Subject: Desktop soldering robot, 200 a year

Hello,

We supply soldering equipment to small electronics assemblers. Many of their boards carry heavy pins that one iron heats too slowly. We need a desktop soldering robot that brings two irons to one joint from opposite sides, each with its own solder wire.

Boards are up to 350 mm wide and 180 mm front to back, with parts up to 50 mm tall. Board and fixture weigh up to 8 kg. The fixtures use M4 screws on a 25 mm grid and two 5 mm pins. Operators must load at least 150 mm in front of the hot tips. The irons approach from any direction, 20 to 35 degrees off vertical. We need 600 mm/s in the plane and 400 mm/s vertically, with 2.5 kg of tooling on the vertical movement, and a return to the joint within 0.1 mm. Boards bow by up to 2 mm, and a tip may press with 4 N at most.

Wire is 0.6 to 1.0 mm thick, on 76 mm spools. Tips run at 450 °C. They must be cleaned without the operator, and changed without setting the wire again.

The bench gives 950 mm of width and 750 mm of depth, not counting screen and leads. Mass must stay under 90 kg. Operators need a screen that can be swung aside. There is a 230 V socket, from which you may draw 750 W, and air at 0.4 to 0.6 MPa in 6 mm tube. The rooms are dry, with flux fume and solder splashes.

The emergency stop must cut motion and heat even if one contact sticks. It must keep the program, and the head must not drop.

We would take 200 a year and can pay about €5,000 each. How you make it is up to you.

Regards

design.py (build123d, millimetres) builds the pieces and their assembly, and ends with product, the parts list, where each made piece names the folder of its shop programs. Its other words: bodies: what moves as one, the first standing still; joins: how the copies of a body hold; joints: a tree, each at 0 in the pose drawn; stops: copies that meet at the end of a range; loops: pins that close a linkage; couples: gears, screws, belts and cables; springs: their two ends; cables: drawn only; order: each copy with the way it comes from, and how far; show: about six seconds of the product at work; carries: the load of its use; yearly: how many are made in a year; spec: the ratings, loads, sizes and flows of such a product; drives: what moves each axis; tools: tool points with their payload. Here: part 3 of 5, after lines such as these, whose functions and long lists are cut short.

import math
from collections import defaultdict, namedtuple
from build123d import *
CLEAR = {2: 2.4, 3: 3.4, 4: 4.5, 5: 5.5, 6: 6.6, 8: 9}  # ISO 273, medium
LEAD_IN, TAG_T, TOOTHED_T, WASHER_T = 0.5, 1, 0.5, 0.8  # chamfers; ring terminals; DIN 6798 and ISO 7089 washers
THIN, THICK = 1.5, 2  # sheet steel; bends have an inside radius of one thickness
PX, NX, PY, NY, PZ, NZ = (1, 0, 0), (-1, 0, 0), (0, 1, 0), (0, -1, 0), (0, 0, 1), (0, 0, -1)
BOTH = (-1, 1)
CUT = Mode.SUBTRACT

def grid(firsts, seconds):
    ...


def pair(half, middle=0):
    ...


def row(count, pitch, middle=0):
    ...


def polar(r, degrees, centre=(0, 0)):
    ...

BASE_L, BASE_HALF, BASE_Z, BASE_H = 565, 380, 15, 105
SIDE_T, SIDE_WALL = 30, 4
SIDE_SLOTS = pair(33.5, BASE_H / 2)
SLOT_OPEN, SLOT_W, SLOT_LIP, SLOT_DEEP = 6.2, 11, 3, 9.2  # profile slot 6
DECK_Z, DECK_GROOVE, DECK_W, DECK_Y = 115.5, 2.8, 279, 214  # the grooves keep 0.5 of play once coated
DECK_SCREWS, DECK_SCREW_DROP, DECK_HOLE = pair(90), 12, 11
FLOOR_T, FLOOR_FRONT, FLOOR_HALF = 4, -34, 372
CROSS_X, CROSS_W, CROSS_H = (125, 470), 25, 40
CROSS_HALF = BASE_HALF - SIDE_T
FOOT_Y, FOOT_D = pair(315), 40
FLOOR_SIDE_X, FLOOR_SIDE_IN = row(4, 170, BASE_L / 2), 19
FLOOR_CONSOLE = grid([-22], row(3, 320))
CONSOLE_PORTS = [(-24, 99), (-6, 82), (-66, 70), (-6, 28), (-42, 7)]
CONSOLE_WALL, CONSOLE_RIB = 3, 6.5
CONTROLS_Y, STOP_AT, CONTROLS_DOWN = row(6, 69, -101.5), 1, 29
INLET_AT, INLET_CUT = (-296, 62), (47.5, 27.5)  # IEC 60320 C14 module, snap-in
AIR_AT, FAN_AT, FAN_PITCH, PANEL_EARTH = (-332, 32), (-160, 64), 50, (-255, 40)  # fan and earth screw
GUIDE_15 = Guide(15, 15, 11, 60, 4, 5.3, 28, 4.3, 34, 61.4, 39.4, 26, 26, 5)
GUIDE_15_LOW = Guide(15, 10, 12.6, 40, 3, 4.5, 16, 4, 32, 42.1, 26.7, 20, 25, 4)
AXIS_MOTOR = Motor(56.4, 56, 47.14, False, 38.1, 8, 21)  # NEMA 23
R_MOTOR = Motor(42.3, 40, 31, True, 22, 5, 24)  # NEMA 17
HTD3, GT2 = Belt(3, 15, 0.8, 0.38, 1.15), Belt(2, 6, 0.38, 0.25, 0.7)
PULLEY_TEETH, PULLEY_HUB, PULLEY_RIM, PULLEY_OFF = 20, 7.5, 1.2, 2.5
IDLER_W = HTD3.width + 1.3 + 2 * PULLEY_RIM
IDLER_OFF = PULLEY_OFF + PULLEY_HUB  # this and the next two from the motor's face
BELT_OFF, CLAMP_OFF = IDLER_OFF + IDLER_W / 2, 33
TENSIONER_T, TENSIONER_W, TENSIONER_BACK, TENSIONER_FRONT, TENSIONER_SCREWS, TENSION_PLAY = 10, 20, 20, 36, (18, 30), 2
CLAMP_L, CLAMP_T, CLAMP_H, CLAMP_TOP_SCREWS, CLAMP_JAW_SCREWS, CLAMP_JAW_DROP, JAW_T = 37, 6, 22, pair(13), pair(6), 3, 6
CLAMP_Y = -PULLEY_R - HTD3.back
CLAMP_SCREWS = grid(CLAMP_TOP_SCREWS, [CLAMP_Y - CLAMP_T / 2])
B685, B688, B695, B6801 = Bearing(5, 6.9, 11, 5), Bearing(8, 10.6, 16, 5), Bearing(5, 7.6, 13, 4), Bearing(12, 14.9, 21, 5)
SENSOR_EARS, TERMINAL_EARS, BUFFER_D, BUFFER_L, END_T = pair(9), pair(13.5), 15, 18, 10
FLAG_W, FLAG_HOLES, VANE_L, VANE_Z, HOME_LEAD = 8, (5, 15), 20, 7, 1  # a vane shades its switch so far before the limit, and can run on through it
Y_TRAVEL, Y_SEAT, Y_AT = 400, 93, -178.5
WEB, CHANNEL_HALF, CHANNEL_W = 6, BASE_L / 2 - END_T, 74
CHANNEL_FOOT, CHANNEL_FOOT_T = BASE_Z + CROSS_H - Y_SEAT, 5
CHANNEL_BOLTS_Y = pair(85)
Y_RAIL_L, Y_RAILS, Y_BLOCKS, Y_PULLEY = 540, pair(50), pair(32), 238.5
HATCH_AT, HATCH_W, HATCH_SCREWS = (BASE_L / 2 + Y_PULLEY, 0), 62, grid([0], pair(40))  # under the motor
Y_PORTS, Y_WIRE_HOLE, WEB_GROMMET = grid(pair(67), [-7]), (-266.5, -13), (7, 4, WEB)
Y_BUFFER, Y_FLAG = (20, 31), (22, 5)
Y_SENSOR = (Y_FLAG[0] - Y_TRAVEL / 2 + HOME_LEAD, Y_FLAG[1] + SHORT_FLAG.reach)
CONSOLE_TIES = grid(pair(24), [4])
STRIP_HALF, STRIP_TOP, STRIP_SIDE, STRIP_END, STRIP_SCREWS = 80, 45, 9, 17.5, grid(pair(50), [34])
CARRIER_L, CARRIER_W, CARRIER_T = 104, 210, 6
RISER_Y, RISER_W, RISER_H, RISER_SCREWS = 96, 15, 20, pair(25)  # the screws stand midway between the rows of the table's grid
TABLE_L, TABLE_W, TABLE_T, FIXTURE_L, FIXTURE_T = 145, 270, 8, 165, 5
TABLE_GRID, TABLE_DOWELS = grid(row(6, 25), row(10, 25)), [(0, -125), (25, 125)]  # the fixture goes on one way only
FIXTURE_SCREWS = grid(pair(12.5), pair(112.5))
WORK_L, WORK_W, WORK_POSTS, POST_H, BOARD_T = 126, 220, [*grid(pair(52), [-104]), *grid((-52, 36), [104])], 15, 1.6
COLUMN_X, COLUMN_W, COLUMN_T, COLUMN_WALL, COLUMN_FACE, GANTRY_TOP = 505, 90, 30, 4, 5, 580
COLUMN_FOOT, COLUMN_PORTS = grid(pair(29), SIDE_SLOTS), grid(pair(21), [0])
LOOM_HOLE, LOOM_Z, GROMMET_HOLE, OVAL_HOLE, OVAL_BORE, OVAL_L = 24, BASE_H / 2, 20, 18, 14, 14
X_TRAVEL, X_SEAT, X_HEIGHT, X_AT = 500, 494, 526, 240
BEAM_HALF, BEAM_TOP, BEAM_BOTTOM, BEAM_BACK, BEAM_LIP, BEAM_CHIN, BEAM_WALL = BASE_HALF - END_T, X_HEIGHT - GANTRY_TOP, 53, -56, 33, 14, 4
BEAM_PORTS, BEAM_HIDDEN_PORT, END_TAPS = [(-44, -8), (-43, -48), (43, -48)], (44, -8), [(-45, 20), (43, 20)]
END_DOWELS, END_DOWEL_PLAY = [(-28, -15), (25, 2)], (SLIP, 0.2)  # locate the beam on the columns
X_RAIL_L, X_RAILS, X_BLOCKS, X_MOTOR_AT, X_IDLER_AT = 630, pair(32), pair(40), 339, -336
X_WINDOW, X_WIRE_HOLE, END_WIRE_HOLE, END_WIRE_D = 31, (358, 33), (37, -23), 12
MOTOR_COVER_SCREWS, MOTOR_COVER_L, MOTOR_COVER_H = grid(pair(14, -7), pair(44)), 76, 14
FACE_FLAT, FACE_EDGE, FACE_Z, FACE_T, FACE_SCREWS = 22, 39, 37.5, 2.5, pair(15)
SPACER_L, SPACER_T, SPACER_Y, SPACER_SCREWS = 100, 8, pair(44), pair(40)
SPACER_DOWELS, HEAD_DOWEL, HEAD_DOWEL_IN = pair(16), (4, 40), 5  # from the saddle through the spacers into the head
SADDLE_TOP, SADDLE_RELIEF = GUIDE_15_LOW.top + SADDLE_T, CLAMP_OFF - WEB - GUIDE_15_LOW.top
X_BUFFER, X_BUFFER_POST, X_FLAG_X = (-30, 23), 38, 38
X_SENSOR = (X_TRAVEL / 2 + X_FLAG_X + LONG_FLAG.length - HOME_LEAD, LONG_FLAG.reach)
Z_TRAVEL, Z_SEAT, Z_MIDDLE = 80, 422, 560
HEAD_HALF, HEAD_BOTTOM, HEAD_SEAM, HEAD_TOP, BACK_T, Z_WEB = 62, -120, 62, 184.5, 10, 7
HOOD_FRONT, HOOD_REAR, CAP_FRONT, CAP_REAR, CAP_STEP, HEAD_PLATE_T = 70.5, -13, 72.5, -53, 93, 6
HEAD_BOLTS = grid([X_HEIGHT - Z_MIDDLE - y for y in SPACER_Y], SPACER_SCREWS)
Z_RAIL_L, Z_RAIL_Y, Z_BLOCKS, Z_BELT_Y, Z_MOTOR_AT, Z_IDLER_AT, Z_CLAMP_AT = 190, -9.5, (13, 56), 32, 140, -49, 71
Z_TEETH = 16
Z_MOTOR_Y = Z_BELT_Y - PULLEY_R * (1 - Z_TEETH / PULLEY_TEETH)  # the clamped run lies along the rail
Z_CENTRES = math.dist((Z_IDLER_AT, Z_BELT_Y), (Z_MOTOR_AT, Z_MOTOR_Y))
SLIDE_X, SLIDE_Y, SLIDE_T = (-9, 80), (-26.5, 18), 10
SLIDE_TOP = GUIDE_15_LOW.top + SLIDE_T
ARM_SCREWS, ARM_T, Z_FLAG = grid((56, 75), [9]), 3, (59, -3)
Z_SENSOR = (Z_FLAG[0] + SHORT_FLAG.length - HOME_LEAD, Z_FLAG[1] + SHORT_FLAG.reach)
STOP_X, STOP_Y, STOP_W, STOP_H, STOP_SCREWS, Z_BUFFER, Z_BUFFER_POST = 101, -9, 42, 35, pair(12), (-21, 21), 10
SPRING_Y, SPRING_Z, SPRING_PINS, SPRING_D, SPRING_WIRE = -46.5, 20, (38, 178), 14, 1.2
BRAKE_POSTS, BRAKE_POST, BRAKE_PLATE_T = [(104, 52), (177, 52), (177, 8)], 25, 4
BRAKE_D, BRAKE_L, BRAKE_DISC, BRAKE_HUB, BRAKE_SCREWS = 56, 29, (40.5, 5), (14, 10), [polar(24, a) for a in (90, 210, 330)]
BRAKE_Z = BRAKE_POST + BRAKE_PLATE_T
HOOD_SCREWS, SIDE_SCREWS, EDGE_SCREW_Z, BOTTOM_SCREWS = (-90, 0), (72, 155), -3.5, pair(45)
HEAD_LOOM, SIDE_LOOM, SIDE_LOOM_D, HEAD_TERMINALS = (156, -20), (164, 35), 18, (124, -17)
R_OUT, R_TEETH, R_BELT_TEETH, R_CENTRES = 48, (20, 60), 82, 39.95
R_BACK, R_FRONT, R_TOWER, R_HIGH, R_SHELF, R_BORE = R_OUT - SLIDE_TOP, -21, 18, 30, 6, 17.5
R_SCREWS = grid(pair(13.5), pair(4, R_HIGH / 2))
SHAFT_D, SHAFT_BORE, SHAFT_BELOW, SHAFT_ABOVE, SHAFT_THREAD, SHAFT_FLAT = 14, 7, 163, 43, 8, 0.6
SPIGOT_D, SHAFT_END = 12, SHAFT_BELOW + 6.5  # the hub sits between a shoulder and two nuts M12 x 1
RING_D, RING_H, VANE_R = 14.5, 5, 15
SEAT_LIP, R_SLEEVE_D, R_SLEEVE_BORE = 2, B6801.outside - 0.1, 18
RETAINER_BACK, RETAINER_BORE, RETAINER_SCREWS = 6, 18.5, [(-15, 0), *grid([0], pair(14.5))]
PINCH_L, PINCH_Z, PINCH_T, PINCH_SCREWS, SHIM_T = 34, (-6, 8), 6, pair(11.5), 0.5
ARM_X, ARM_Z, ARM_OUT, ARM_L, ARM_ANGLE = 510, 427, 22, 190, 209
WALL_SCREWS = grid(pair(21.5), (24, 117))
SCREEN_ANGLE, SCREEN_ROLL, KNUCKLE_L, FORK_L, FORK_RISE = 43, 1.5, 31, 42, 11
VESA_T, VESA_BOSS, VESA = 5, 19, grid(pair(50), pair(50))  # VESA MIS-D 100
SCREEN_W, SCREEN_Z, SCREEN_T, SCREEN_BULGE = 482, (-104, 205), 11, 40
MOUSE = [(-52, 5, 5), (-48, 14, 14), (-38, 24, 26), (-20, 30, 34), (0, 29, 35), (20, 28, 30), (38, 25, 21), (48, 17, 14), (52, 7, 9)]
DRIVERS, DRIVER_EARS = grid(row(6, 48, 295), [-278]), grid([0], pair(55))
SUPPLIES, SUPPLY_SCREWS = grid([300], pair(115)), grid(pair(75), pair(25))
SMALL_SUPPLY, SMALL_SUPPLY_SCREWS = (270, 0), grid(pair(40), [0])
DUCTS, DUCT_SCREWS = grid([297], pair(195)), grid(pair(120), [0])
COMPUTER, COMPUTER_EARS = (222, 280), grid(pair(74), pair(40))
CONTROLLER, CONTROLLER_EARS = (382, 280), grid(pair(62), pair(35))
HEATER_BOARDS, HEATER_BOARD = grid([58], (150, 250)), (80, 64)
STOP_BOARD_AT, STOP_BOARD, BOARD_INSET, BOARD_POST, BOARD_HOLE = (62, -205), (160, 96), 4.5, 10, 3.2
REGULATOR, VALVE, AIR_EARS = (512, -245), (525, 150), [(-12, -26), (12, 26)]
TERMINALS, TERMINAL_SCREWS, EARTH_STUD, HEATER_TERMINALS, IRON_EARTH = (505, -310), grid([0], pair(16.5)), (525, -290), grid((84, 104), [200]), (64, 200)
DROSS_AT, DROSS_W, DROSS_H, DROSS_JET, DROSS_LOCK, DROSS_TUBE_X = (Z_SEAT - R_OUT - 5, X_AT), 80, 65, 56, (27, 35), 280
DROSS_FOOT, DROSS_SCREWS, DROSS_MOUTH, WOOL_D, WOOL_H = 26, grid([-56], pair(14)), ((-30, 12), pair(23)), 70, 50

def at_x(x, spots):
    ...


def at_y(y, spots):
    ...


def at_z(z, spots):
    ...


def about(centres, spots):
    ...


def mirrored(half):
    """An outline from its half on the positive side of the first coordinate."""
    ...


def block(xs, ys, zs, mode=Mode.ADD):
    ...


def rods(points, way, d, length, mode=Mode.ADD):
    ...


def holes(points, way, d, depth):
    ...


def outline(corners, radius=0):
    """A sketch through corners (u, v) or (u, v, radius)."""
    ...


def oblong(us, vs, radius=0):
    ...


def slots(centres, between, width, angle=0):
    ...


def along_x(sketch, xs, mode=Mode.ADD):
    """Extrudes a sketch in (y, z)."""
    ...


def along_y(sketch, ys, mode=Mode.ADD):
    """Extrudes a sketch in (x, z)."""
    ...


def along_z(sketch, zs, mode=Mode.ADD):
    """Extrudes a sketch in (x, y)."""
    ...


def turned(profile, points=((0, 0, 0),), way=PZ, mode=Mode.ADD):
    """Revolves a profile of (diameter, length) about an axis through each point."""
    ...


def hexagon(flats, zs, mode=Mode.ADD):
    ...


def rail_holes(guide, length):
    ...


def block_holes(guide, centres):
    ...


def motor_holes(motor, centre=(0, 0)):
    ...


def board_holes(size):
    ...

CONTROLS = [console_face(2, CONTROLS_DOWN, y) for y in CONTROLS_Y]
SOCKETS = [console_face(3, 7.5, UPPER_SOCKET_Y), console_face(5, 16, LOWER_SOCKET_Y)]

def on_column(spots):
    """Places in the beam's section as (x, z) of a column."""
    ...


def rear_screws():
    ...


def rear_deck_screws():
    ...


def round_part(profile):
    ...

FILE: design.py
# ================================================================ bought: monitor, arm and mouse
def make_arm_bracket():
    with BuildSketch() as plate:
        with BuildLine():
            ThreePointArc((-31, 122), (0, 131), (31, 122))
            ThreePointArc((31, 122), (17, 69), (31, 16))
            ThreePointArc((31, 16), (0, 9), (-31, 16))
            ThreePointArc((-31, 16), (-17, 69), (-31, 122))
        make_face()
        fillet(plate.vertices(), 4)
    with BuildPart() as bracket:
        along_y(plate.sketch, (-5, 0))
        fillet(bracket.faces().sort_by(Axis.Y)[0].edges(), 1.5)
        along_z(outline([(-13, -4), (13, -4), (5, -12), (-5, -12)]), (24, 122))
        for zs in ((22, 50), (109, 123)):
            block(pair(8), (-ARM_OUT, -4), zs)
        turned([(0, -50), (19, -50), (22, -47), (22, -21), (20, -20), (10, -20), (10, 20), (22, 20), (22, 52), (16, 53), (16, 107),
                (22, 108), (22, 122), (19, 125), (12, 125), (11, 128), (0, 128)], [(0, -ARM_OUT, 0)])
        holes(at_y(0, WALL_SCREWS), NY, CLEAR[5], 5)
    return bracket.part


def make_arm_link():
    with BuildPart() as link:
        along_x(oblong(pair(10), pair(19), 3), (4, ARM_L - 20))
        along_x(oblong(pair(8.5), pair(17.5), 2), (14, ARM_L - 24), CUT)
        along_x(oblong(pair(11), pair(20), 3), (ARM_L - 22, ARM_L - 14))
        rods([(0, 0, -20)], PZ, 21, 40)
        for zs in ((-20, -8), (8, 20)):
            along_z(outline([(ARM_L - 16, -11), (ARM_L + 11, -11, 10.9), (ARM_L + 11, 11, 10.9), (ARM_L - 16, 11)]), zs)
        turned([(0, -22), (12, -22), (13, -20), (8, -20), (8, 20), (13, 20), (11, 23), (0, 23)], [(ARM_L, 0, 0)])
        holes([(0, 0, -20)], PZ, 10.1, 40)
    return link.part


def make_arm_knuckle():
    with BuildPart() as knuckle:
        along_z(slots([(0, 10)], 20, 22, 90), pair(8))
        rods([(-12, KNUCKLE_L, 0)], PX, 34, 24)
        holes([(0, 0, -8)], PZ, 8.1, 16)
        holes([(-12, KNUCKLE_L, 0)], PX, 8.1, 24)
    return knuckle.part


def make_arm_fork():
    foot = FORK_L - VESA_BOSS
    with BuildPart() as fork:
        along_x(outline([(foot, FORK_RISE - 16), (foot, FORK_RISE + 13), (-17, 12, 12), (-17, -24, 17)]), pair(18))
        block(pair(12), (-20, 17.2), pair(30), CUT)
        turned([(0, -23), (9, -23), (11, -20), (20, -20), (21, -18), (8, -18), (8, 18), (21, 18), (20, 20), (13, 20), (13, 25), (0, 25)], way=PX)
        along_x(outline([polar(2.9, a) for a in range(0, 360, 60)]), (-23, -20), CUT)
        add(Pos(0, FORK_L, FORK_RISE) * Rot(Y=SCREEN_ROLL) * vesa_plate())
    return fork.part


def vesa_plate():
    with BuildSketch() as cross:
        with BuildLine():
            for a in range(45, 360, 90):
                ThreePointArc(polar(93, a - 5), polar(101, a), polar(93, a + 5))
                Spline(polar(93, a + 5), polar(52, a + 15), polar(35, a + 45), polar(52, a + 75), polar(93, a + 85))
        make_face()
    rim = -VESA_T - 2
    with BuildPart() as plate:
        along_y(cross.sketch, (rim, 0))
        for a in range(45, 360, 90):  # sunk fields between the rims
            along_y(outline([polar(96, a - 3), polar(96, a + 3), polar(62, a + 8), polar(32, a + 30), polar(32, a - 30), polar(62, a - 8)], 3), (rim, -VESA_T), CUT)
        turned([(0, VESA_T), (58, VESA_T), (55, 12), (46, VESA_BOSS), (0, VESA_BOSS)], way=NY)
        turned([(0, 0), (22, 0), (22, VESA_BOSS - 5), (0, VESA_BOSS - 5)], way=NY, mode=CUT)
        holes(at_y(0, VESA + grid(pair(37.5), pair(37.5)) + grid(pair(62), pair(62))), NY, CLEAR[4], VESA_T)
    return plate.part


def make_monitor():
    """The housing; y = 0 is its VESA face, and it looks toward +y."""
    w, back = SCREEN_W / 2, SCREEN_BULGE
    top, ridge, hip, waist = (w - 1, back, 86), (w - 3, back - 12, 81), (w - 3, back - 12, -60), (w - 1, back, -62)
    crown, knee, heel = (70, 0, 60), (126, 0, -68), (w - 14, back, SCREEN_Z[0] + 1)
    sides = [(top, ridge, hip, waist), (ridge, knee, hip), (ridge, crown, knee), (hip, knee, heel), (waist, hip, heel)]
    facets = [*sides, *[[(-x, y, z) for x, y, z in f] for f in sides],
              *[mirrored(f) for f in ((top, ridge), (ridge, crown), (crown, knee), (knee, heel), (top, waist, heel))]]
    with BuildPart() as monitor:
        along_y(oblong(pair(w), SCREEN_Z, 10), (back, back + SCREEN_T - 5))
        fillet(monitor.faces().sort_by(Axis.Y)[0].edges(), 0.8)
        add(Solid(Shell([Face(Wire.make_polygon(f)) for f in facets])).fix())
        slope = Plane((0, *crown[1:]), x_dir=PX, z_dir=(0, crown[2] - ridge[2], ridge[1] - crown[1]))
        with Locations(*[slope.location * Pos(x, 16 + max(abs(x) - crown[0], 0) / 12) for x in row(51, 5)]):  # vents
            Box(2.2, 26, 4, rotation=(0, 0, 12), mode=CUT)
        grille = [(0, 0)] + [polar(r, 360 * k / n) for r, n in ((7, 6), (13, 12), (19, 16)) for k in range(n)]
        holes(at_y(0, about(grid(pair(110), [-23]), grille)), PY, 2.2, 8)  # loudspeakers
        block(pair(120), (0, back - 14), (SCREEN_Z[0] - 1, -69), CUT)  # cable bay
        block((30, 110), (14, back - 2), (SCREEN_Z[0] - 1, -69), CUT)  # sockets
        holes(at_y(0, VESA), PY, 4, 8)
    return monitor.part


def make_monitor_bezel():
    with BuildPart() as bezel:
        along_y(oblong(pair(SCREEN_W / 2), SCREEN_Z, 10), (-5, 0))
        fillet(bezel.edges().filter_by(Plane.XZ), 1.2)
        block(pair(SCREEN_W / 2 - 10), (-2, 0), (SCREEN_Z[0] + 18, SCREEN_Z[1] - 10), CUT)
    return bezel.part


def make_monitor_screen():
    with BuildPart() as panel:
        block(pair(SCREEN_W / 2 - 11.2), (-2, -0.5), (SCREEN_Z[0] + 19.2, SCREEN_Z[1] - 11.2))
    return panel.part


def make_mouse(layer):
    """Layer 0 is the body, 1 the grey band, 2 the top shell."""
    def seam(lift):
        with BuildSketch() as below:
            with BuildLine():
                wave = Spline(*[(x, z + lift) for x, z in ((-56, 0.5), (-35, 3), (-12, 15), (8, 18), (32, 11), (56, 4))])
                Polyline(wave @ 1, (56, -5), (-56, -5), wave @ 0)
            make_face()
        return below.sketch

    def arch(x, w, h):
        curve = Edge.make_spline([Vector(x, u * w, v * h) for u, v in ((0.85, 0), (1, 0.4), (0.7, 0.86), (0, 1), (-0.7, 0.86), (-1, 0.4), (-0.85, 0))], parameters=list(range(7)))
        return Wire([curve, Edge.make_line(curve @ 1, curve @ 0)])

    with BuildPart() as mouse:
        add(Solid.make_loft([arch(*r) for r in MOUSE]))
        if layer < 2:
            along_y(seam(3 * layer), pair(40), Mode.INTERSECT)
        if layer > 0:
            along_y(seam(3 * layer - 3), pair(40), CUT)
        if layer == 2:
            block((0, 56), pair(0.4), (0, 40), CUT)  # between the buttons
        holes([(28, -3, 23)], PY, 15, 6)
    return mouse.part


def make_mouse_wheel():
    with BuildPart() as wheel:
        turned([(0, 0), (13, 0), (15, 1), (15, 5), (13, 6), (0, 6)], [(28, -3, 23)], PY)
    return wheel.part


def make_work_board():
    with BuildPart() as board:
        along_z(oblong(pair(WORK_L / 2), pair(WORK_W / 2), 2), (0, BOARD_T))
        holes(at_z(0, WORK_POSTS), PZ, BOARD_HOLE, BOARD_T)
        holes(at_z(0, grid(row(4, 30), row(13, 15))), PZ, 1.2, BOARD_T)
        with Locations(*at_z(BOARD_T + 0.5, grid(pair(55), row(9, 20)))):
            Box(6, 10, 1)
    return board.part


def make_cable_tie():
    with BuildPart() as tie:
        along_x(oblong((-18.2, 11.2), pair(20.2), 4), pair(2))
        along_x(oblong((-17, 10), pair(19), 3), pair(2), CUT)
        block(pair(3), (-16, -10), (20, 24))
    return tie.part


# ================================================================ bought: electrics and air
def panel_part(front, barrel, deep):
    """A round part for a panel hole: what stands in front, and its threaded barrel."""
    return round_part([(0, -deep), (barrel, -deep), (barrel, 0), *front])


def make_push_button():
    return panel_part([(22, 0), (22, 1), (20, 2), (15, 2), (15, 1), (14.5, 1), (14.5, 3), (0, 3)], 19, 30)


def make_stop_body():
    return panel_part([(38, 0), (38, 2), (28, 3), (27, 10), (0, 10)], 22, 36)


def make_stop_head():
    return round_part([(0, 10), (18, 10), (18, 14), (30, 15), (30, 22), (26, 25.5), (14, 27.5), (0, 28)])


def make_network_socket():
    return panel_part([(12, 0), (12, 2), (5.5, 2), (5.5, -6), (0, -6)], 8, 10)


def make_network_plug():
    return round_part([(0, -6), (5.5, -6), (5.5, 2), (17, 2), (17, 15), (14, 17), (13, 25), (8, 30), (0, 30)])


def make_mains_inlet():
    with BuildPart() as inlet:
        along_x(oblong(pair(25.75), pair(15.5), 2), (0, 3))
        along_x(oblong(pair(INLET_CUT[0] / 2 - 0.15), pair(INLET_CUT[1] / 2 - 0.15), 2), (-24, 0))
        along_y(outline([(-THIN, -14.3), (-THIN, 14.3), (-8, 13), (-8, -13)]), pair(6))  # snaps
        along_x(oblong(pair(8.2, -13.5), pair(12), 2), (-14, 3), CUT)
        block((3, 4), pair(4.5), pair(12))  # fuse drawer
        along_y(outline([(3, -9), (7, -9), (4.5, 0), (4, 9), (3, 9)]), pair(6, 14))  # rocker
    return inlet.part


def make_mains_plug():
    with BuildPart() as plug:
        along_x(oblong(pair(8.25), pair(12.05), 2), (-14, 26))
        turned([(0, 26), (15, 26), (9, 44), (0, 44)], way=PX)
    return plug.part


def make_fan():
    with BuildPart() as fan:
        along_z(oblong(pair(30), pair(30), 4), (0, 25))
        holes([(0, 0, 0)], PZ, 57, 25)
        rods([(0, 0, 0)], PZ, 31, 23)
        block(pair(29), pair(1.5), (0, 3))
        with Locations((0, 0, 13)), PolarLocations(21, 7):
            Box(13, 1, 18, rotation=(40, 0, 0))
        holes(at_z(0, grid(pair(FAN_PITCH / 2), pair(FAN_PITCH / 2))), PZ, 4.3, 25)
    return fan.part


def make_supply(length, width, spots, m):
    with BuildPart() as case:
        block(pair(length / 2), pair(width / 2), (0, 30))
        block((-length / 2, 14 - length / 2), pair(width / 2 - 2), (16, 30), CUT)
        rods(at_z(16, grid([7 - length / 2], row(9, 9.5))), PZ, 6, 2)  # terminals
        along_z(slots(grid(row(3, length / 4, 8), row(9, 10)), length / 6, 4), (28, 30), CUT)
        holes(at_z(0, spots), PZ, m, 5)
    return case.part


def cased(size, foot, ears, fins):
    """A ribbed case on a flange with screw ears."""
    with BuildPart() as case:
        along_z(oblong(pair(foot[0] / 2), pair(foot[1] / 2), 2), (0, 3))
        along_z(oblong(pair(size[0] / 2), pair(size[1] / 2), 2), (0, size[2]))
        for x in row(fins, 8):
            block(pair(2, x), pair(size[1]), (size[2] - 6, size[2]), CUT)
        holes(at_z(0, ears), PZ, CLEAR[4], 3)
    return case.part


def make_plug_row(poles):
    with BuildPart() as plugs:
        block(pair(5), pair(poles * 2.54), (0, 10))
        holes(at_z(10, grid([0], row(poles, 5.08))), NZ, 3, 3)
    return plugs.part


def make_duct():
    with BuildPart() as duct:
        along_x(outline(mirrored([(12.5, 0), (12.5, 40), (11, 40), (11, 2)])), pair(150))
        with Locations(*[(x, 0, 26) for x in row(24, 12, -2)]):
            Box(7, 30, 30, mode=CUT)
        holes(at_z(0, DUCT_SCREWS), PZ, CLEAR[4], 2)
    return duct.part


def make_terminal_strip():
    with BuildPart() as strip:
        along_z(oblong(pair(5), pair(21), 2), (0, 4))
        block(pair(10), pair(11), (0, 18))
        holes(at_z(18, grid(pair(7), pair(5))), NZ, 3, 6)
        holes(at_z(0, TERMINAL_SCREWS), PZ, CLEAR[3], 4)
    return strip.part


def make_terminal_block():
    with BuildPart() as plug:
        along_z(oblong(pair(17), pair(5), 2), (0, 3))
        block(pair(10), pair(5), (0, 9))
        holes(at_z(9, grid(row(7, 2.5), pair(2.5))), NZ, 1.6, 3)
        holes(at_z(0, grid(TERMINAL_EARS, [0])), PZ, CLEAR[3], 3)
    return plug.part


def make_earth_tag():
    with BuildPart() as tag:
        along_z(slots([(-4, 0)], 8, 8), (0, TAG_T))
        holes([(0, 0, 0)], PZ, 4.3, TAG_T)
    return tag.part


def make_regulator():
    with BuildPart() as unit:
        along_z(oblong(pair(18), pair(32), 3), (0, 3))
        turned([(0, 3), (30, 3), (32, 36), (26, 66), (28, 68), (26, 88), (0, 88)])
        block(pair(18), pair(20), (36, 62))
        rods([(0, -34, 49)], PY, 12, 14)
        rods([(0, 20, 49)], PY, 12, 14)
        holes(at_z(0, AIR_EARS), PZ, CLEAR[4], 3)
    return unit.part


def make_air_valve():
    with BuildPart() as valve:
        along_z(oblong(pair(18), pair(32), 3), (0, 3))
        block(pair(11), pair(19), (3, 32))
        block(pair(11), pair(14), (32, 62))  # coil
        rods([(0, -33, 20)], PY, 12, 66)
        holes(at_z(0, AIR_EARS), PZ, CLEAR[4], 3)
    return valve.part


def make_air_fitting(thread, length):
    with BuildPart() as fitting:
        turned([(2.5, -length), (thread, -length), (thread, 0), (11.8, 0), (11.8, 16), (6, 16), (6, 3), (2.5, 3)])
        hexagon(max(12, thread + 3), (0, 3))
        holes([(0, 0, 0)], PZ, 2.5, 3)
    return fitting.part


def make_wire_wool():
    return round_part([(0, 0), (WOOL_D - 8, 0), (WOOL_D, 6), (WOOL_D, WOOL_H - 8), (WOOL_D - 14, WOOL_H), (0, WOOL_H)])


# ================================================================ assembly: where each copy stands, and in which order it goes in
PLACES, BODIES, SCREW_SIZES, GROMMETS, JOINS, JOINTS, COUPLES = defaultdict(list), defaultdict(list), {}, {}, [], [], []
HERE = Location()


def aimed(point, way, x_dir=None):
    return Plane(point, x_dir=x_dir, z_dir=way).location


def spread(z, spots, turn=0):
    return [Pos(x, y, z) * Rot(Z=turn) for x, y in spots]

class Unit:
    """A sub-assembly, with its own frame and its steps."""

    def __init__(self, name, frame=HERE, body="frame"):
        self.name, self.frame, self.body, self.steps = name, frame, body, []

    def point(self, *p):
        return [round(v, 3) for v in (self.frame * Pos(*p)).position]

    def way(self, v):
        return [round(c, 6) for c in (self.frame * Pos(*v)).position - self.frame.position]

    def sub(self, name, place=HERE, body=None):
        return Unit(name, self.frame * place, body or self.body)

    def copy(self, piece, place=HERE, body=None):
        PLACES[piece].append(self.frame * place)
        name = f"{piece}-{len(PLACES[piece])}"
        BODIES[body or self.body].append(name)
        return name

    def step(self, names, come=None, travel=0, path=None, **words):
        if come is not None:
            words.update({"from": self.way(come), "travel": travel})
        if path:
            words["path"] = [self.way(move) for move in path]
        self.steps.append({"put": names, **words})
        return names

    def put(self, piece, places=HERE, come=None, travel=0, body=None, **words):
        return self.step([self.copy(piece, p, body) for p in (places if isinstance(places, list) else [places])], come, travel, **words)

    def mount(self, unit, come=None, travel=0, **words):
        self.steps.append({"group": unit.name, "steps": unit.steps})
        self.step(["@" + unit.name], come, travel, **words)

    def screw(self, kind, m, length, points, way, body=None, path=None):
        name, back = f"{kind} screw M{m}x{length}", -Vector(way)
        SCREW_SIZES[name] = kind, m, length
        return self.put(name, [aimed(p, back) for p in points], None if path else back, length + 25, body, path=path)

    def bearing(self, name, place, come, inner, outer):
        return self.step([self.copy(f"Bearing {name} inner", place, inner), self.copy(f"Bearing {name} outer", place, outer)], come, 45)

    def joint(self, name, kind, on, moves, at, axis, **words):
        JOINTS.append({"name": name, "type": kind, "on": on, "moves": moves, "at": self.point(*at), "axis": self.way(axis), **words})

    def guides(self, axis, guide, length, rails, blocks, moving):
        self.put(f"{axis} rail", spread(0, grid([0], rails)), PZ, 80)
        self.screw("Cap", guide.screw, 4 * guide.screw, at_z(guide.h - guide.sink, grid(rail_holes(guide, length), rails)), NZ)
        for x in sorted(blocks, reverse=True):
            self.put(f"{axis} block", spread(0, grid([x], rails)), NX, x + length / 2 + 100, moving)

    def grommet(self, name, sizes, point, way, wall):
        """Sizes: hole, bore and panel."""
        GROMMETS[name] = sizes
        JOINS.append([*self.put(name, aimed(point, way), way, sizes[2] + 4), wall, "snap"])

    def clinch(self, m, points, way, sheet):
        JOINS.extend([nut, sheet, "press"] for nut in self.put(f"Clinch nut M{m}", [aimed(p, way) for p in points], way, 10))

    def earth(self, place, way):
        """Toothed washer on the bare sheet, and ring terminal; gives the place of the nut or head that clamps them."""
        self.put("Toothed washer", place, way, 120)
        self.put("Earth tag", place * Pos(0, 0, TOOTHED_T), way, 120)
        return place * Pos(0, 0, TAG_T + TOOTHED_T)

    def terminals(self, place):
        self.put("Terminal block", place, PZ, 12)
        self.screw("Button", 3, 8, [(place * Pos(x, 0, 3)).position for x in TERMINAL_EARS], NZ)

    def home_switch(self, point, way, x_dir):
        place = aimed(point, way, x_dir)
        self.put("Home switch", place, way, 20)
        self.screw("Cap", 3, 8, [(place * Pos(0, y, 3)).position for y in SENSOR_EARS], -Vector(way))


def belt_drive(unit, axis, motor, motor_at, idler_x, y, web, way_in, pulley="Drive pulley", teeth=PULLEY_TEETH):
    """Motor, pulley and idler of a linear axis."""
    rotor, wheel = f"{axis} rotor", f"{axis} idler"
    holder = unit.sub(f"{axis} tensioner", Pos(idler_x, y, -web))
    seat_and_pin = holder.put("Tensioner") + holder.put("Idler pin", HERE, PZ, 15)
    JOINS.append([*seat_and_pin, "press"])
    unit.mount(holder, path=way_in)
    unit.screw("Button", 4, 16, [(idler_x + s, y, 0) for s in TENSIONER_SCREWS], NZ)
    idler = holder.sub(f"{axis} idler wheel", Pos(0, 0, IDLER_OFF))
    shell, = idler.put("Idler", body=wheel)
    for z, come in ((0, NZ), (IDLER_W - B685.width, PZ)):
        inner, outer = idler.bearing(685, Pos(0, 0, z), come, unit.body, wheel)
        JOINS.append([outer, shell, "press"])
        if not z:
            idler.put("Idler sleeve", Pos(0, 0, B685.width), PZ, 30)
    unit.mount(idler, PZ, 60)
    unit.put("Idler washer", Pos(idler_x, y, IDLER_OFF + IDLER_W - web), PZ, 30)
    unit.screw("Button", 3, 6, [(idler_x, y, IDLER_OFF + IDLER_W + SHIM_T - web)], NZ)
    drive = unit.sub(f"{axis} motor with pulley", Pos(*motor_at, -web))
    drive.step([drive.copy(motor), drive.copy(f"{motor} shaft", body=rotor)])
    pulley, = drive.put(pulley, Pos(0, 0, PULLEY_OFF), PZ, 30, rotor)
    drive.screw("Set", 4, 5, [(AXIS_MOTOR.shaft / 2 + 4.5, 0, PULLEY_OFF + PULLEY_HUB / 2)], NX, rotor)
    unit.mount(drive, NZ, 90)
    unit.screw("Cap", 4, 10, at_z(-web - 5, motor_holes(AXIS_MOTOR, motor_at)), PZ)
    unit.joint(rotor, "hinge", unit.body, rotor, (*motor_at, 0), PZ)
    unit.joint(wheel, "hinge", unit.body, wheel, (idler_x, y, BELT_OFF - web), PZ)
    clamp, belt = f"Clamp jaw-{len(PLACES['Idler'])}", f"{axis} belt-1"
    COUPLES.extend([{"follows": rotor, "drive": axis, "ratio": 360 / (teeth * HTD3.pitch), "between": [pulley, clamp], "belt": belt},
                    {"follows": wheel, "drive": rotor, "between": [shell, pulley], "belt": belt}])


def clamped_belt(unit, axis, place, x, y, z, body):
    """The belt is laid over its pulleys with the idler slack; the clamp, its top at z, is closed on it before the carriage goes on."""
    unit.put(f"{axis} belt", place, in_place="wound")
    clamp = unit.sub("clamp", Pos(x, y + CLAMP_Y, z), body)
    clamp.steps = unit.steps
    for s, piece in zip(BOTH, ("Belt clamp", "Clamp jaw")):
        clamp.put(piece, path=[(0, 4 * s, 0), (0, 0, 30)])
    clamp.screw("Button", 3, 12, at_y(JAW_T, grid(CLAMP_JAW_SCREWS, [-CLAMP_JAW_DROP])), NY)


# Set screws, and the screws in idler pins and belt clamps, go in with thread-locker.
robot = Unit("robot")

# base frame
robot.put("Floor plate", Pos(0, 0, BASE_Z))
robot.put("Cross member", spread(BASE_Z, grid(CROSS_X, [0])), PZ, 30)
robot.put("Foot", spread(BASE_Z - FLOOR_T, grid(CROSS_X, FOOT_Y)), NZ, 30)
for s, side in zip(BOTH, ("Right side", "Left side")):
    robot.put(side, Pos(0, s * BASE_HALF, BASE_Z), (0, s, 0), 40)
    robot.screw("Cap", 5, 16, at_y(s * (CROSS_HALF + SIDE_WALL), grid(CROSS_X, [BASE_Z + SIDE_SLOTS[0]])), (0, -s, 0))
JOINS.append([*robot.put("Loom bush", aimed((COLUMN_X, BASE_HALF - SIDE_T, BASE_Z + LOOM_Z), PY), NY, 40), "Left side-1", "press"])
robot.screw("Button", 4, 10, at_z(BASE_Z - FLOOR_T, grid(FLOOR_SIDE_X, pair(BASE_HALF - FLOOR_SIDE_IN))), PZ)

# electrics and air
robot.put("Supply 24 V", spread(BASE_Z, SUPPLIES, 180), PZ, 120)
robot.screw("Button", 4, 8, at_z(BASE_Z - FLOOR_T, about(SUPPLIES, SUPPLY_SCREWS)), PZ)
robot.put("Supply 12 V", spread(BASE_Z, [SMALL_SUPPLY], 180), PZ, 120)
robot.screw("Button", 3, 8, at_z(BASE_Z - FLOOR_T, about([SMALL_SUPPLY], SMALL_SUPPLY_SCREWS)), PZ)
for place in spread(BASE_Z, DRIVERS):
    robot.step([robot.copy("Stepper driver", place), robot.copy("Driver terminals", place * Pos(0, 0, 68))], PZ, 120)
for piece, spots in (("Computer", [COMPUTER]), ("Motion controller", [CONTROLLER]), ("Air regulator", [REGULATOR]), ("Air valve", [VALVE]),
                     ("Cable duct", DUCTS), ("Terminal strip", [TERMINALS])):
    robot.put(piece, spread(BASE_Z, spots), PZ, 120)
robot.screw("Button", 4, 8, at_z(BASE_Z + 3, about(DRIVERS, DRIVER_EARS) + about([COMPUTER], COMPUTER_EARS) + about([CONTROLLER], CONTROLLER_EARS) + about([REGULATOR, VALVE], AIR_EARS)), NZ)
robot.screw("Button", 4, 6, at_z(BASE_Z + 2, about(DUCTS, DUCT_SCREWS)), NZ)
robot.screw("Button", 4, 6, [robot.earth(place, PZ).position for place in spread(BASE_Z, [EARTH_STUD, IRON_EARTH])], NZ)
robot.screw("Cap", 3, 8, at_z(BASE_Z + 4, about([TERMINALS], TERMINAL_SCREWS)), NZ)
for place in spread(BASE_Z, HEATER_TERMINALS, 90):
    robot.terminals(place)
BOARD_POSTS = about(HEATER_BOARDS, board_holes(HEATER_BOARD)) + about([STOP_BOARD_AT], board_holes(STOP_BOARD[::-1]))
robot.put("Board standoff", spread(BASE_Z, BOARD_POSTS), PZ, 120)
robot.put("Heater board", spread(BASE_Z + BOARD_POST, HEATER_BOARDS), PZ, 120)
robot.put("Stop board", spread(BASE_Z + BOARD_POST, [STOP_BOARD_AT], -90), PZ, 120)
robot.screw("Button", 3, 6, at_z(BASE_Z + BOARD_POST + BOARD_T, BOARD_POSTS), NZ)

# Y axis
y_axis = robot.sub("Y axis", Pos(BASE_L / 2, 0, Y_SEAT))
y_axis.joint("Y", "slide", "frame", "table", (Y_AT, 0, GUIDE_15.top), PX, range=pair(Y_TRAVEL / 2, -Y_AT))
y_axis.put("Y channel")
y_axis.grommet("Channel grommet", WEB_GROMMET, (*Y_WIRE_HOLE, -WEB), PZ, "Y channel-1")
belt_drive(y_axis, "Y", "Axis motor", (Y_PULLEY, 0), -Y_PULLEY, 0, WEB, [(0, 0, -70)])
clamped_belt(y_axis, "Y", Pos(-Y_PULLEY, 0, BELT_OFF - WEB), Y_AT, 0, GUIDE_15.top, "table")
y_axis.home_switch((*Y_SENSOR, 0), PZ, PY)
y_axis.guides("Y", GUIDE_15, Y_RAIL_L, Y_RAILS, [Y_AT + x for x in Y_BLOCKS], "table")
carrier = y_axis.sub("carrier", Pos(Y_AT, 0, GUIDE_15.top), "table")
carrier.put("Table carrier")
carrier.put("Short flag", Pos(*Y_FLAG, -THIN), NZ, 10)
carrier.screw("Button", 3, 6, at_z(-THIN, about([Y_FLAG], grid(FLAG_HOLES, [0]))), PZ)
y_axis.mount(carrier, PZ, 40)
y_axis.screw("Button", 3, 12, at_z(GUIDE_15.top + CARRIER_T, about([(Y_AT, 0)], CLAMP_SCREWS)), NZ, "table")
y_axis.screw("Cap", 4, 10, at_z(GUIDE_15.top + CARRIER_T, block_holes(GUIDE_15, about([(Y_AT, 0)], grid(Y_BLOCKS, Y_RAILS)))), NZ, "table")
for s, name in zip(BOTH, ("front end", "rear end")):
    end = y_axis.sub(name, Pos(s * CHANNEL_HALF, 0, 0) * Rot(Z=90 + 90 * s))
    end.put("Y end plate")
    end.put("Buffer", aimed((0, *Y_BUFFER), PX), PX, 20)
    y_axis.mount(end, (s, 0, 0), 40)
    y_axis.screw("Cap", 5, 16, at_x(s * (CHANNEL_HALF + END_T - 6), Y_PORTS), (-s, 0, 0))
y_axis.screw("Cap", 4, 25, [(6 - BASE_L / 2, 0, -WEB - TENSIONER_T / 2)], PX)
robot.mount(y_axis, PZ, 120)
robot.screw("Cap", 6, 16, at_z(Y_SEAT + CHANNEL_FOOT + CHANNEL_FOOT_T, grid(CROSS_X, CHANNEL_BOLTS_Y)), NZ)
robot.put("Floor hatch", Pos(*HATCH_AT, BASE_Z - FLOOR_T), NZ, 20)
robot.screw("Button", 4, 6, at_z(BASE_Z - FLOOR_T - THICK, about([HATCH_AT], HATCH_SCREWS)), PZ)

# console
console = robot.sub("console", Pos(0, 0, BASE_Z))
console.put("Console")
for k, place in enumerate(CONTROLS):
    parts = ("Stop switch", "Stop mushroom") if k == STOP_AT else ("Push button",)
    console.step([console.copy(part, place.location) for part in parts], place.z_dir, 50)
    console.put("Panel nut M22" if k == STOP_AT else "Panel nut M19", place.location * Pos(0, 0, -CONSOLE_WALL - 2.5), path=[place.z_dir * -36, (70, 0, 0)])
for place in SOCKETS:
    JOINS.append([*console.put("Network socket", place.location, place.z_dir, 40), *console.put("Network plug", place.location, place.z_dir, 40), "press"])  # the plug latches
for s in BOTH:
    console.put("Console cheek", Pos(0, s * (BASE_HALF + THICK / 2), 0), (0, s, 0), 20)
    console.screw("Button", 4, 10, at_y(s * (BASE_HALF + THICK), CONSOLE_PORTS), (0, -s, 0))
robot.mount(console, NX, 60)
robot.screw("Button", 4, 10, at_z(BASE_Z - FLOOR_T, FLOOR_CONSOLE), PZ)
for y, z in CONSOLE_TIES:
    robot.screw("Button", 4, 16, [(END_T, y, Y_SEAT + z)], NX, path=[(20, 0, 0), (0, y / 2, 0), (0, 0, 80)])

# decks and rear panel
def fitted_deck(name, y):
    """A deck with its clinch nuts and its earth stud."""
    deck = robot.sub(name.lower(), Pos(0, 0, DECK_Z))
    sheet, = deck.put(name, Pos(0, y, 0))
    deck.clinch(4, [(BASE_L - THICK, y + v, -DECK_SCREW_DROP) for v in DECK_SCREWS], NX, sheet)
    stud = aimed((BASE_L, y, -DECK_SCREW_DROP), NX, PY)
    JOINS.append([*deck.put("Earth stud", stud, PX, 12), sheet, "press"])
    deck.put("Nut M4", deck.earth(stud * Pos(0, 0, THICK), NX), NX, 15)
    return deck


deck = fitted_deck("Right deck", -DECK_Y)
robot.mount(deck, PX, BASE_L + 10)
JOINS.append([*robot.put("Deck plug", Pos(*REGULATOR, DECK_Z + THICK), PZ, 20), "Right deck-1", "snap"])
deck = fitted_deck("Left deck", DECK_Y)
deck.grommet("Deck grommet", (DECK_HOLE, 7, THICK), (DROSS_TUBE_X, DROSS_AT[1], 0), PZ, "Left deck-1")
deck.clinch(4, at_z(0, about([DROSS_AT], DROSS_SCREWS)), NZ, "Left deck-1")
JET = (DROSS_AT[0] - DROSS_W / 2 - THICK, DROSS_AT[1], THICK + DROSS_JET)
cleaner = deck.sub("tip cleaner")
dross_cover, = cleaner.put("Dross cover", Pos(*DROSS_AT, THICK))
cleaner.clinch(5, [(JET[0] + THICK, *JET[1:])], PX, dross_cover)
deck.mount(cleaner, PZ, 20)
deck.screw("Button", 4, 6, at_z(2 * THICK, about([DROSS_AT], DROSS_SCREWS)), NZ)
deck.put("Air jet", aimed(JET, NX), NX, 20)
drawer = deck.sub("dross box", Pos(*DROSS_AT, THICK))
dross_box, = drawer.put("Dross box")
drawer.clinch(4, [(THICK - DROSS_W / 2, *DROSS_LOCK)], PX, dross_box)
JOINS.append([*drawer.put("Wire wool", Pos(0, 0, THICK), PZ, 90), dross_box, "rests"])
deck.mount(drawer, PX, DROSS_W + 5)
deck.put("Thumb screw", aimed((JET[0], JET[1] + DROSS_LOCK[0], THICK + DROSS_LOCK[1]), NX), NX, 20)
robot.mount(deck, PX, BASE_L + 10)
rear = robot.sub("rear panel", Pos(BASE_L, 0, 0))
rear_panel, = rear.put("Rear panel")
inlet, = rear.put("Mains inlet", Pos(THIN, *INLET_AT), PX, 40)
JOINS.extend([[inlet, rear_panel, "snap"], [*rear.put("Mains plug", Pos(THIN, INLET_AT[0] - 13.5, INLET_AT[1]), PX, 40), inlet, "press"]])  # the plug holds by its contacts
rear.put("Air inlet", aimed((THIN, *AIR_AT), PX), PX, 30)
rear.put("Lock nut M12", aimed((0, *AIR_AT), NX), NX, 30)
rear.put("Fan", aimed((0, *FAN_AT), NX, PY), NX, 20)
FAN_SCREWS = about([FAN_AT], grid(pair(FAN_PITCH / 2), pair(FAN_PITCH / 2)))
rear.screw("Button", 4, 30, at_x(THIN, FAN_SCREWS), NX)
rear.put("Nut M4", [aimed(p, NX) for p in at_x(-25, FAN_SCREWS)], NX, 15)
rear.screw("Button", 4, 8, [(THIN, *PANEL_EARTH)], NX)
rear.put("Nut M4", rear.earth(aimed((0, *PANEL_EARTH), NX, PY), NX), NX, 15)
robot.mount(rear, PX, 50)
robot.screw("Button", 4, 10, at_x(BASE_L + THIN, rear_screws()), NX)
robot.screw("Button", 4, 6, at_x(BASE_L + THIN, rear_deck_screws()), NX)

# cover strip, table and work
robot.put("Y cover strip", Pos(BASE_L / 2, 0, Y_SEAT + STRIP_TOP), PZ, 80)
for s in BOTH:
    robot.screw("Button", 3, 6, [(BASE_L / 2 + s * (BASE_L / 2 + THIN), y, Y_SEAT + z) for y, z in STRIP_SCREWS], (-s, 0, 0))
TABLE_AT, RISER_Z = [(BASE_L / 2 + Y_AT, 0)], Y_SEAT + GUIDE_15.top + CARRIER_T
TABLE_TOP = RISER_Z + RISER_H + TABLE_T
WORK_Z = TABLE_TOP + FIXTURE_T + POST_H
robot.put("Table riser", spread(RISER_Z, about(TABLE_AT, grid([0], pair(RISER_Y)))), PZ, 80, "table")
robot.put("Table", spread(RISER_Z + RISER_H, TABLE_AT), PZ, 80, "table")
robot.screw("Cap", 5, 30, at_z(TABLE_TOP - 5.2, about(TABLE_AT, grid(RISER_SCREWS, pair(RISER_Y)))), NZ, "table")
JOINS.extend([pin, "Table-1", "press"] for pin in robot.put("Dowel", spread(TABLE_TOP - TABLE_T, about(TABLE_AT, TABLE_DOWELS)), PZ, 60, "table"))
robot.put("Fixture plate", spread(TABLE_TOP, TABLE_AT), PZ, 60, "table")
robot.screw("Sunk", 4, 12, at_z(TABLE_TOP + FIXTURE_T, about(TABLE_AT, FIXTURE_SCREWS)), NZ, "table")
robot.put("Work post", spread(TABLE_TOP + FIXTURE_T, about(TABLE_AT, WORK_POSTS)), PZ, 60, "table")
robot.put("Work board", spread(WORK_Z, TABLE_AT), PZ, 60, "table")
robot.screw("Button", 3, 6, at_z(WORK_Z + BOARD_T, about(TABLE_AT, WORK_POSTS)), NZ, "table")

# columns
COLUMN_BOLTS = about([(COLUMN_X, BASE_Z)], COLUMN_FOOT)
for s in BOTH:
    nuts = [aimed(p, (0, s, 0), PX) for p in at_y(s * (BASE_HALF - SLOT_LIP), COLUMN_BOLTS)]
    for two in (nuts[:2], nuts[2:]):
        robot.put("Slot nut", two, PX, 120)
        robot.steps.insert(robot.steps.index({"group": rear.name, "steps": rear.steps}), robot.steps.pop())  # before the rear panel shuts the slots


def stand_column(s, side):
    """The left column is located by the loom's bush; the right one slides in the slots to set X square to Y."""
    robot.put(f"{side} column", Pos(COLUMN_X, s * (BASE_HALF + COLUMN_T / 2), BASE_Z), (0, s, 0), 40)
    robot.screw("Cap", 6, 12, at_y(s * (BASE_HALF + COLUMN_WALL), COLUMN_BOLTS), (0, -s, 0))
    plugs = robot.put("Hole plug", [aimed(p, (0, s, 0)) for p in at_y(s * (BASE_HALF + COLUMN_T), COLUMN_BOLTS)], (0, s, 0), 20)
    JOINS.extend([plug, f"{side} column-1", "snap"] for plug in plugs)


stand_column(1, "Left")

# X axis
x_axis = robot.sub("X axis", aimed((X_SEAT, 0, X_HEIGHT), NX, PY))
x_axis.joint("X", "slide", "frame", "carriage", (X_AT, 0, GUIDE_15_LOW.top), PX, range=pair(X_TRAVEL / 2, -X_AT), after={"monitor arm": 70, "monitor swivel": 15})
x_axis.put("Beam")
x_axis.grommet("Channel grommet", WEB_GROMMET, (*X_WIRE_HOLE, -WEB), PZ, "Beam-1")
x_axis.guides("X", GUIDE_15_LOW, X_RAIL_L, X_RAILS, [X_AT + x for x in X_BLOCKS], "carriage")
belt_drive(x_axis, "X", "Axis motor", (X_MOTOR_AT, 0), X_IDLER_AT, 0, WEB, [(0, 0, -32), (-90, 0, 0)])
clamped_belt(x_axis, "X", Pos(X_IDLER_AT, 0, BELT_OFF - WEB), X_AT, 0, CLAMP_OFF - WEB, "carriage")
x_axis.home_switch((*X_SENSOR, 0), PZ, PY)
x_axis.put("Motor cover", Pos(X_MOTOR_AT, 0, BEAM_BACK), NZ, 20)
x_axis.screw("Button", 3, 6, at_z(BEAM_BACK - THIN, about([(X_MOTOR_AT, 0)], MOTOR_COVER_SCREWS)), PZ)
saddle = x_axis.sub("saddle", Pos(X_AT, 0, 0), "carriage")
saddle.put("Saddle", Pos(0, 0, GUIDE_15_LOW.top))
saddle.put("Long flag", Pos(X_FLAG_X, 0, SADDLE_TOP), PZ, 10)
saddle.screw("Button", 3, 6, [(X_FLAG_X + s, 0, SADDLE_TOP + THIN) for s in FLAG_HOLES], NZ)
JOINS.extend([pin, "Saddle-1", "press"] for pin in saddle.put("Head dowel", spread(SADDLE_TOP - HEAD_DOWEL_IN, grid(SPACER_DOWELS, SPACER_Y)), PZ, 20))
x_axis.mount(saddle, PZ, 40)
x_axis.screw("Button", 3, 10, at_z(SADDLE_TOP, about([(X_AT, 0)], CLAMP_SCREWS)), NZ, "carriage")
x_axis.screw("Cap", 3, 12, at_z(SADDLE_TOP - 6, block_holes(GUIDE_15_LOW, about([(X_AT, 0)], grid(X_BLOCKS, X_RAILS)))), NZ, "carriage")
for s, side in zip(BOTH, ("Right", "Left")):
    end, inward = x_axis.sub(f"{side} end of the beam", Pos(s * BEAM_HALF, 0, 0)), (-s, 0, 0)
    plate, = end.put(f"{side} beam end")
    JOINS.extend([pin, plate, "press"] for pin in end.put("Dowel", [aimed(p, inward) for p in at_x(s * (END_T + COLUMN_WALL), END_DOWELS)], (s, 0, 0), 20))
    end.put("Buffer post", aimed((0, *X_BUFFER), inward), inward, 20)
    end.put("Buffer", aimed((-s * X_BUFFER_POST, *X_BUFFER), inward), inward, 20)
    if s > 0:
        JOINS.append([*end.put("Beam bush", aimed((0, *END_WIRE_HOLE), PX), inward, 20), "Left beam end-1", "press"])
    x_axis.mount(end, (s, 0, 0), 80)
    x_axis.screw("Cap", 4, 12, [(s * (BASE_HALF - 6), *BEAM_HIDDEN_PORT)], inward)
x_axis.screw("Cap", 4, 25, [(6 - BASE_HALF, 0, -WEB - TENSIONER_T / 2)], PX)
x_axis.put("Beam cover", HERE, PZ, 20)
x_axis.screw("Button", 4, 8, at_z(FACE_Z + FACE_T, grid(pair(BASE_HALF - END_T / 2), FACE_SCREWS)), NZ)
robot.mount(x_axis, path=[(0, -10, 0), (0, 0, 130)])
for s, side in ((1, "Left"), (-1, "Right")):
    if s < 0:
        stand_column(s, side)
    inside = at_y(s * (BASE_HALF + COLUMN_WALL), about([(COLUMN_X, BASE_Z)], on_column(BEAM_PORTS[:1])))[0]
    robot.put("Column sleeve", aimed(inside, (0, s, 0)), PZ, 30)  # bridges the wide chamber
    for length, spots in ((50, BEAM_PORTS), (40, END_TAPS)):
        robot.screw("Sunk", 4, length, at_y(s * (BASE_HALF + COLUMN_T), about([(COLUMN_X, BASE_Z)], on_column(spots))), (0, -s, 0))
    middle = (COLUMN_X, s * (BASE_HALF + COLUMN_T / 2))
    robot.put(f"{side} column cap", Pos(*middle, GANTRY_TOP - THICK), PZ, 20)
    robot.screw("Button", 3, 8, at_z(GANTRY_TOP, about([middle], COLUMN_PORTS)), NZ)
JOINS.append([*robot.put("Column grommet", Pos(COLUMN_X, BASE_HALF + COLUMN_T / 2, GANTRY_TOP - THICK), PZ, 6), "Left column cap-1", "snap"])

# head and Z axis
head = robot.sub("head plate", aimed((Z_SEAT, X_AT, Z_MIDDLE), NX, PZ), "carriage")
head.joint("Z", "slide", "carriage", "slide", (sum(Z_BLOCKS) / 2, Z_RAIL_Y, GUIDE_15_LOW.top), PX, range=[-Z_TRAVEL, 0])
head.put("Head plate")
head.guides("Z", GUIDE_15_LOW, Z_RAIL_L, [Z_RAIL_Y], Z_BLOCKS, "slide")
belt_drive(head, "Z", "Z motor", (Z_MOTOR_AT, Z_MOTOR_Y), Z_IDLER_AT, Z_BELT_Y, Z_WEB, [(0, 0, -50)], "Z pulley", Z_TEETH)
head.grommet("Plate grommet", (GROMMET_HOLE, 16, BACK_T), (*HEAD_LOOM, -BACK_T), PZ, "Head plate-1")
head.terminals(Pos(*HEAD_TERMINALS) * Rot(Z=90))
head.home_switch((*Z_SENSOR, 0), PZ, PY)
stop = head.sub("upper stop", Pos(STOP_X, 0, 0))
stop.put("Z stop")
stop.put("Buffer", aimed((0, *Z_BUFFER), NX), NX, 20)
head.mount(stop, PZ, 40)
head.screw("Button", 4, 16, at_z(-BACK_T, about([(STOP_X + END_T / 2, STOP_Y)], grid([0], STOP_SCREWS))), PZ)
robot.put("Head spacer", [x_axis.frame * Pos(X_AT, y, SADDLE_TOP) for y in SPACER_Y], NX, 40, "carriage")
robot.mount(head, NX, 90)
head = Unit("head", head.frame, head.body)
head.steps = robot.steps  # the rest of the head is built on the machine
head.screw("Cap", 4, 45, at_z(-4.5, HEAD_BOLTS), NZ)
clamped_belt(head, "Z", Pos(Z_IDLER_AT, Z_BELT_Y, BELT_OFF - Z_WEB) * Rot(Z=math.degrees(math.asin((Z_MOTOR_Y - Z_BELT_Y) / Z_CENTRES))), Z_CLAMP_AT, Z_BELT_Y, SLIDE_TOP, "slide")
slide = Unit("slide", head.frame, "slide")
slide.steps = robot.steps
slide.put("Z slide", Pos(0, 0, GUIDE_15_LOW.top), PZ, 50)
slide.screw("Cap", 3, 8, at_z(SLIDE_TOP - 5, block_holes(GUIDE_15_LOW, grid(Z_BLOCKS, [Z_RAIL_Y]))), NZ)
slide.put("Clamp arm", Pos(0, 0, SLIDE_TOP), PZ, 50)
slide.screw("Button", 3, 10, at_z(SLIDE_TOP + ARM_T, ARM_SCREWS + about([(Z_CLAMP_AT, Z_BELT_Y)], CLAMP_SCREWS)), NZ)
slide.put("Short flag", Pos(*Z_FLAG, SLIDE_TOP), PZ, 30)
slide.screw("Button", 3, 6, at_z(SLIDE_TOP + THIN, about([Z_FLAG], grid(FLAG_HOLES, [0]))), NZ)
head.put("Brake post", spread(0, BRAKE_POSTS), PZ, 40)
head.put("Brake plate", Pos(0, 0, BRAKE_POST), PZ, 40)
head.screw("Button", 4, 10, at_z(BRAKE_Z, BRAKE_POSTS), NZ)
head.put("Brake key", Pos(Z_MOTOR_AT, Z_MOTOR_Y, -Z_WEB), PY, 40, "Z rotor")
place = Pos(Z_MOTOR_AT, Z_MOTOR_Y, BRAKE_Z)
head.step([head.copy("Z brake", place), head.copy("Z brake disc", place, "Z rotor")], PZ, 40)
head.screw("Cap", 3, 35, at_z(BRAKE_Z + BRAKE_L, about([(Z_MOTOR_AT, Z_MOTOR_Y)], BRAKE_SCREWS)), NZ)
slide.put("Spring post", aimed((SPRING_PINS[0], SLIDE_Y[0], SPRING_Z), NY), NY, 40)
head.put("Spring post", Pos(SPRING_PINS[1], SPRING_Y), PZ, 40)
head.put("Balance spring", aimed((SPRING_PINS[0] + 2, SPRING_Y, SPRING_Z), PX), NY, 40)
slide.home_switch((SLIDE_X[0] + R_HIGH + RING_H + THIN / 2, 0, SLIDE_TOP), PZ, PX)

# R axis
r_axis = robot.sub("R axis", Pos(Z_SEAT - R_OUT, X_AT, Z_MIDDLE + SLIDE_X[0]), "slide")
r_axis.joint("R", "hinge", "slide", "wrist", (0, 0, R_HIGH / 2), PZ, range=[-180, 180])
r_axis.joint("R rotor", "hinge", "slide", "R rotor", (0, -R_CENTRES, R_SHELF), PZ)
r_axis.put("R housing")
spindle = r_axis.sub("spindle", body="wrist")
shaft, = spindle.put("R shaft")
for z in (SEAT_LIP, R_HIGH - B6801.width):
    inner, outer = spindle.bearing(6801, Pos(0, 0, z), PZ, "wrist", "slide")
    JOINS.append([inner, shaft, "press"])
    if z == SEAT_LIP:
        spindle.put("R inner sleeve", Pos(0, 0, z + B6801.width), PZ, 45)
        spindle.put("R sleeve", Pos(0, 0, z + B6801.width), PZ, 45, "slide")
r_axis.mount(spindle, PZ, SHAFT_END + R_HIGH + 5)
r_axis.put("R retainer", Pos(0, 0, R_HIGH), PZ, 20)
r_axis.screw("Button", 3, 6, at_z(R_HIGH + THIN, RETAINER_SCREWS), NZ)
for piece, z in (("R spacer", 0), ("R flag", RING_H), ("Lock nut M12", RING_H + THIN), ("Lock nut M12", RING_H + THIN + 2.5)):
    r_axis.put(piece, Pos(0, 0, R_HIGH + z), PZ, 20, "wrist")
place = aimed((0, -R_CENTRES, R_SHELF), NZ, NX)
r_axis.step([r_axis.copy("R motor", place), r_axis.copy("R motor shaft", place, "R rotor")], PZ, 70)
r_axis.screw("Button", 3, 10, at_z(0, motor_holes(R_MOTOR, (0, -R_CENTRES))), PZ)
R_PULLEYS = (("R motor pulley", -R_CENTRES, "R rotor", R_MOTOR.shaft / 2 - 0.5), ("R shaft pulley", 0, "wrist", SHAFT_D / 2 - SHAFT_FLAT))
stage = r_axis.sub("R belt with pulleys")  # both pulleys slide on to their shafts inside the belt
stage.step([stage.copy(piece, aimed((0, y, -1), NZ, NX), body) for piece, y, body, _ in R_PULLEYS])
stage.put("R belt", Pos(0, -R_CENTRES, -1 - PULLEY_HUB - PULLEY_RIM - (GT2.width + 1.3) / 2) * Rot(Z=90), in_place="wound")
r_axis.mount(stage, NZ, SHAFT_END + 10)
for _, y, body, flat in R_PULLEYS:
    r_axis.screw("Set", 3, 5, [(-flat - 5, y, -1 - PULLEY_HUB / 2)], PX, body)
COUPLES.append({"follows": "R rotor", "drive": "R", "ratio": R_TEETH[1] / R_TEETH[0], "between": ["R motor pulley-1", "R shaft pulley-1"], "belt": "R belt-1"})
robot.mount(r_axis, NX, 60)
robot.screw("Cap", 3, 40, [r_axis.point(*p) for p in at_x(R_FRONT + 10, R_SCREWS)], PX, "slide")
bottom = head.sub("head bottom", Pos(HEAD_BOTTOM, 0, 0))
bottom.put("Head bottom")
bottom.put("Z buffer post", aimed((0, *Z_BUFFER), PX), PX, 20)
bottom.put("Buffer", aimed((Z_BUFFER_POST, *Z_BUFFER), PX), PX, 20)
head.mount(bottom, NX, 80)
head.screw("Cap", 4, 12, at_x(HEAD_BOTTOM - HEAD_PLATE_T, grid(BOTTOM_SCREWS, [-BACK_T / 2])), PX)
head.put("Hood", HERE, PZ, 100)
for s in BOTH:
    head.screw("Button", 3, 6, at_y(s * (HEAD_HALF + THIN), grid(HOOD_SCREWS, [EDGE_SCREW_Z])), (0, -s, 0))

# feeders, each on a side plate of the head
FEEDERS = []
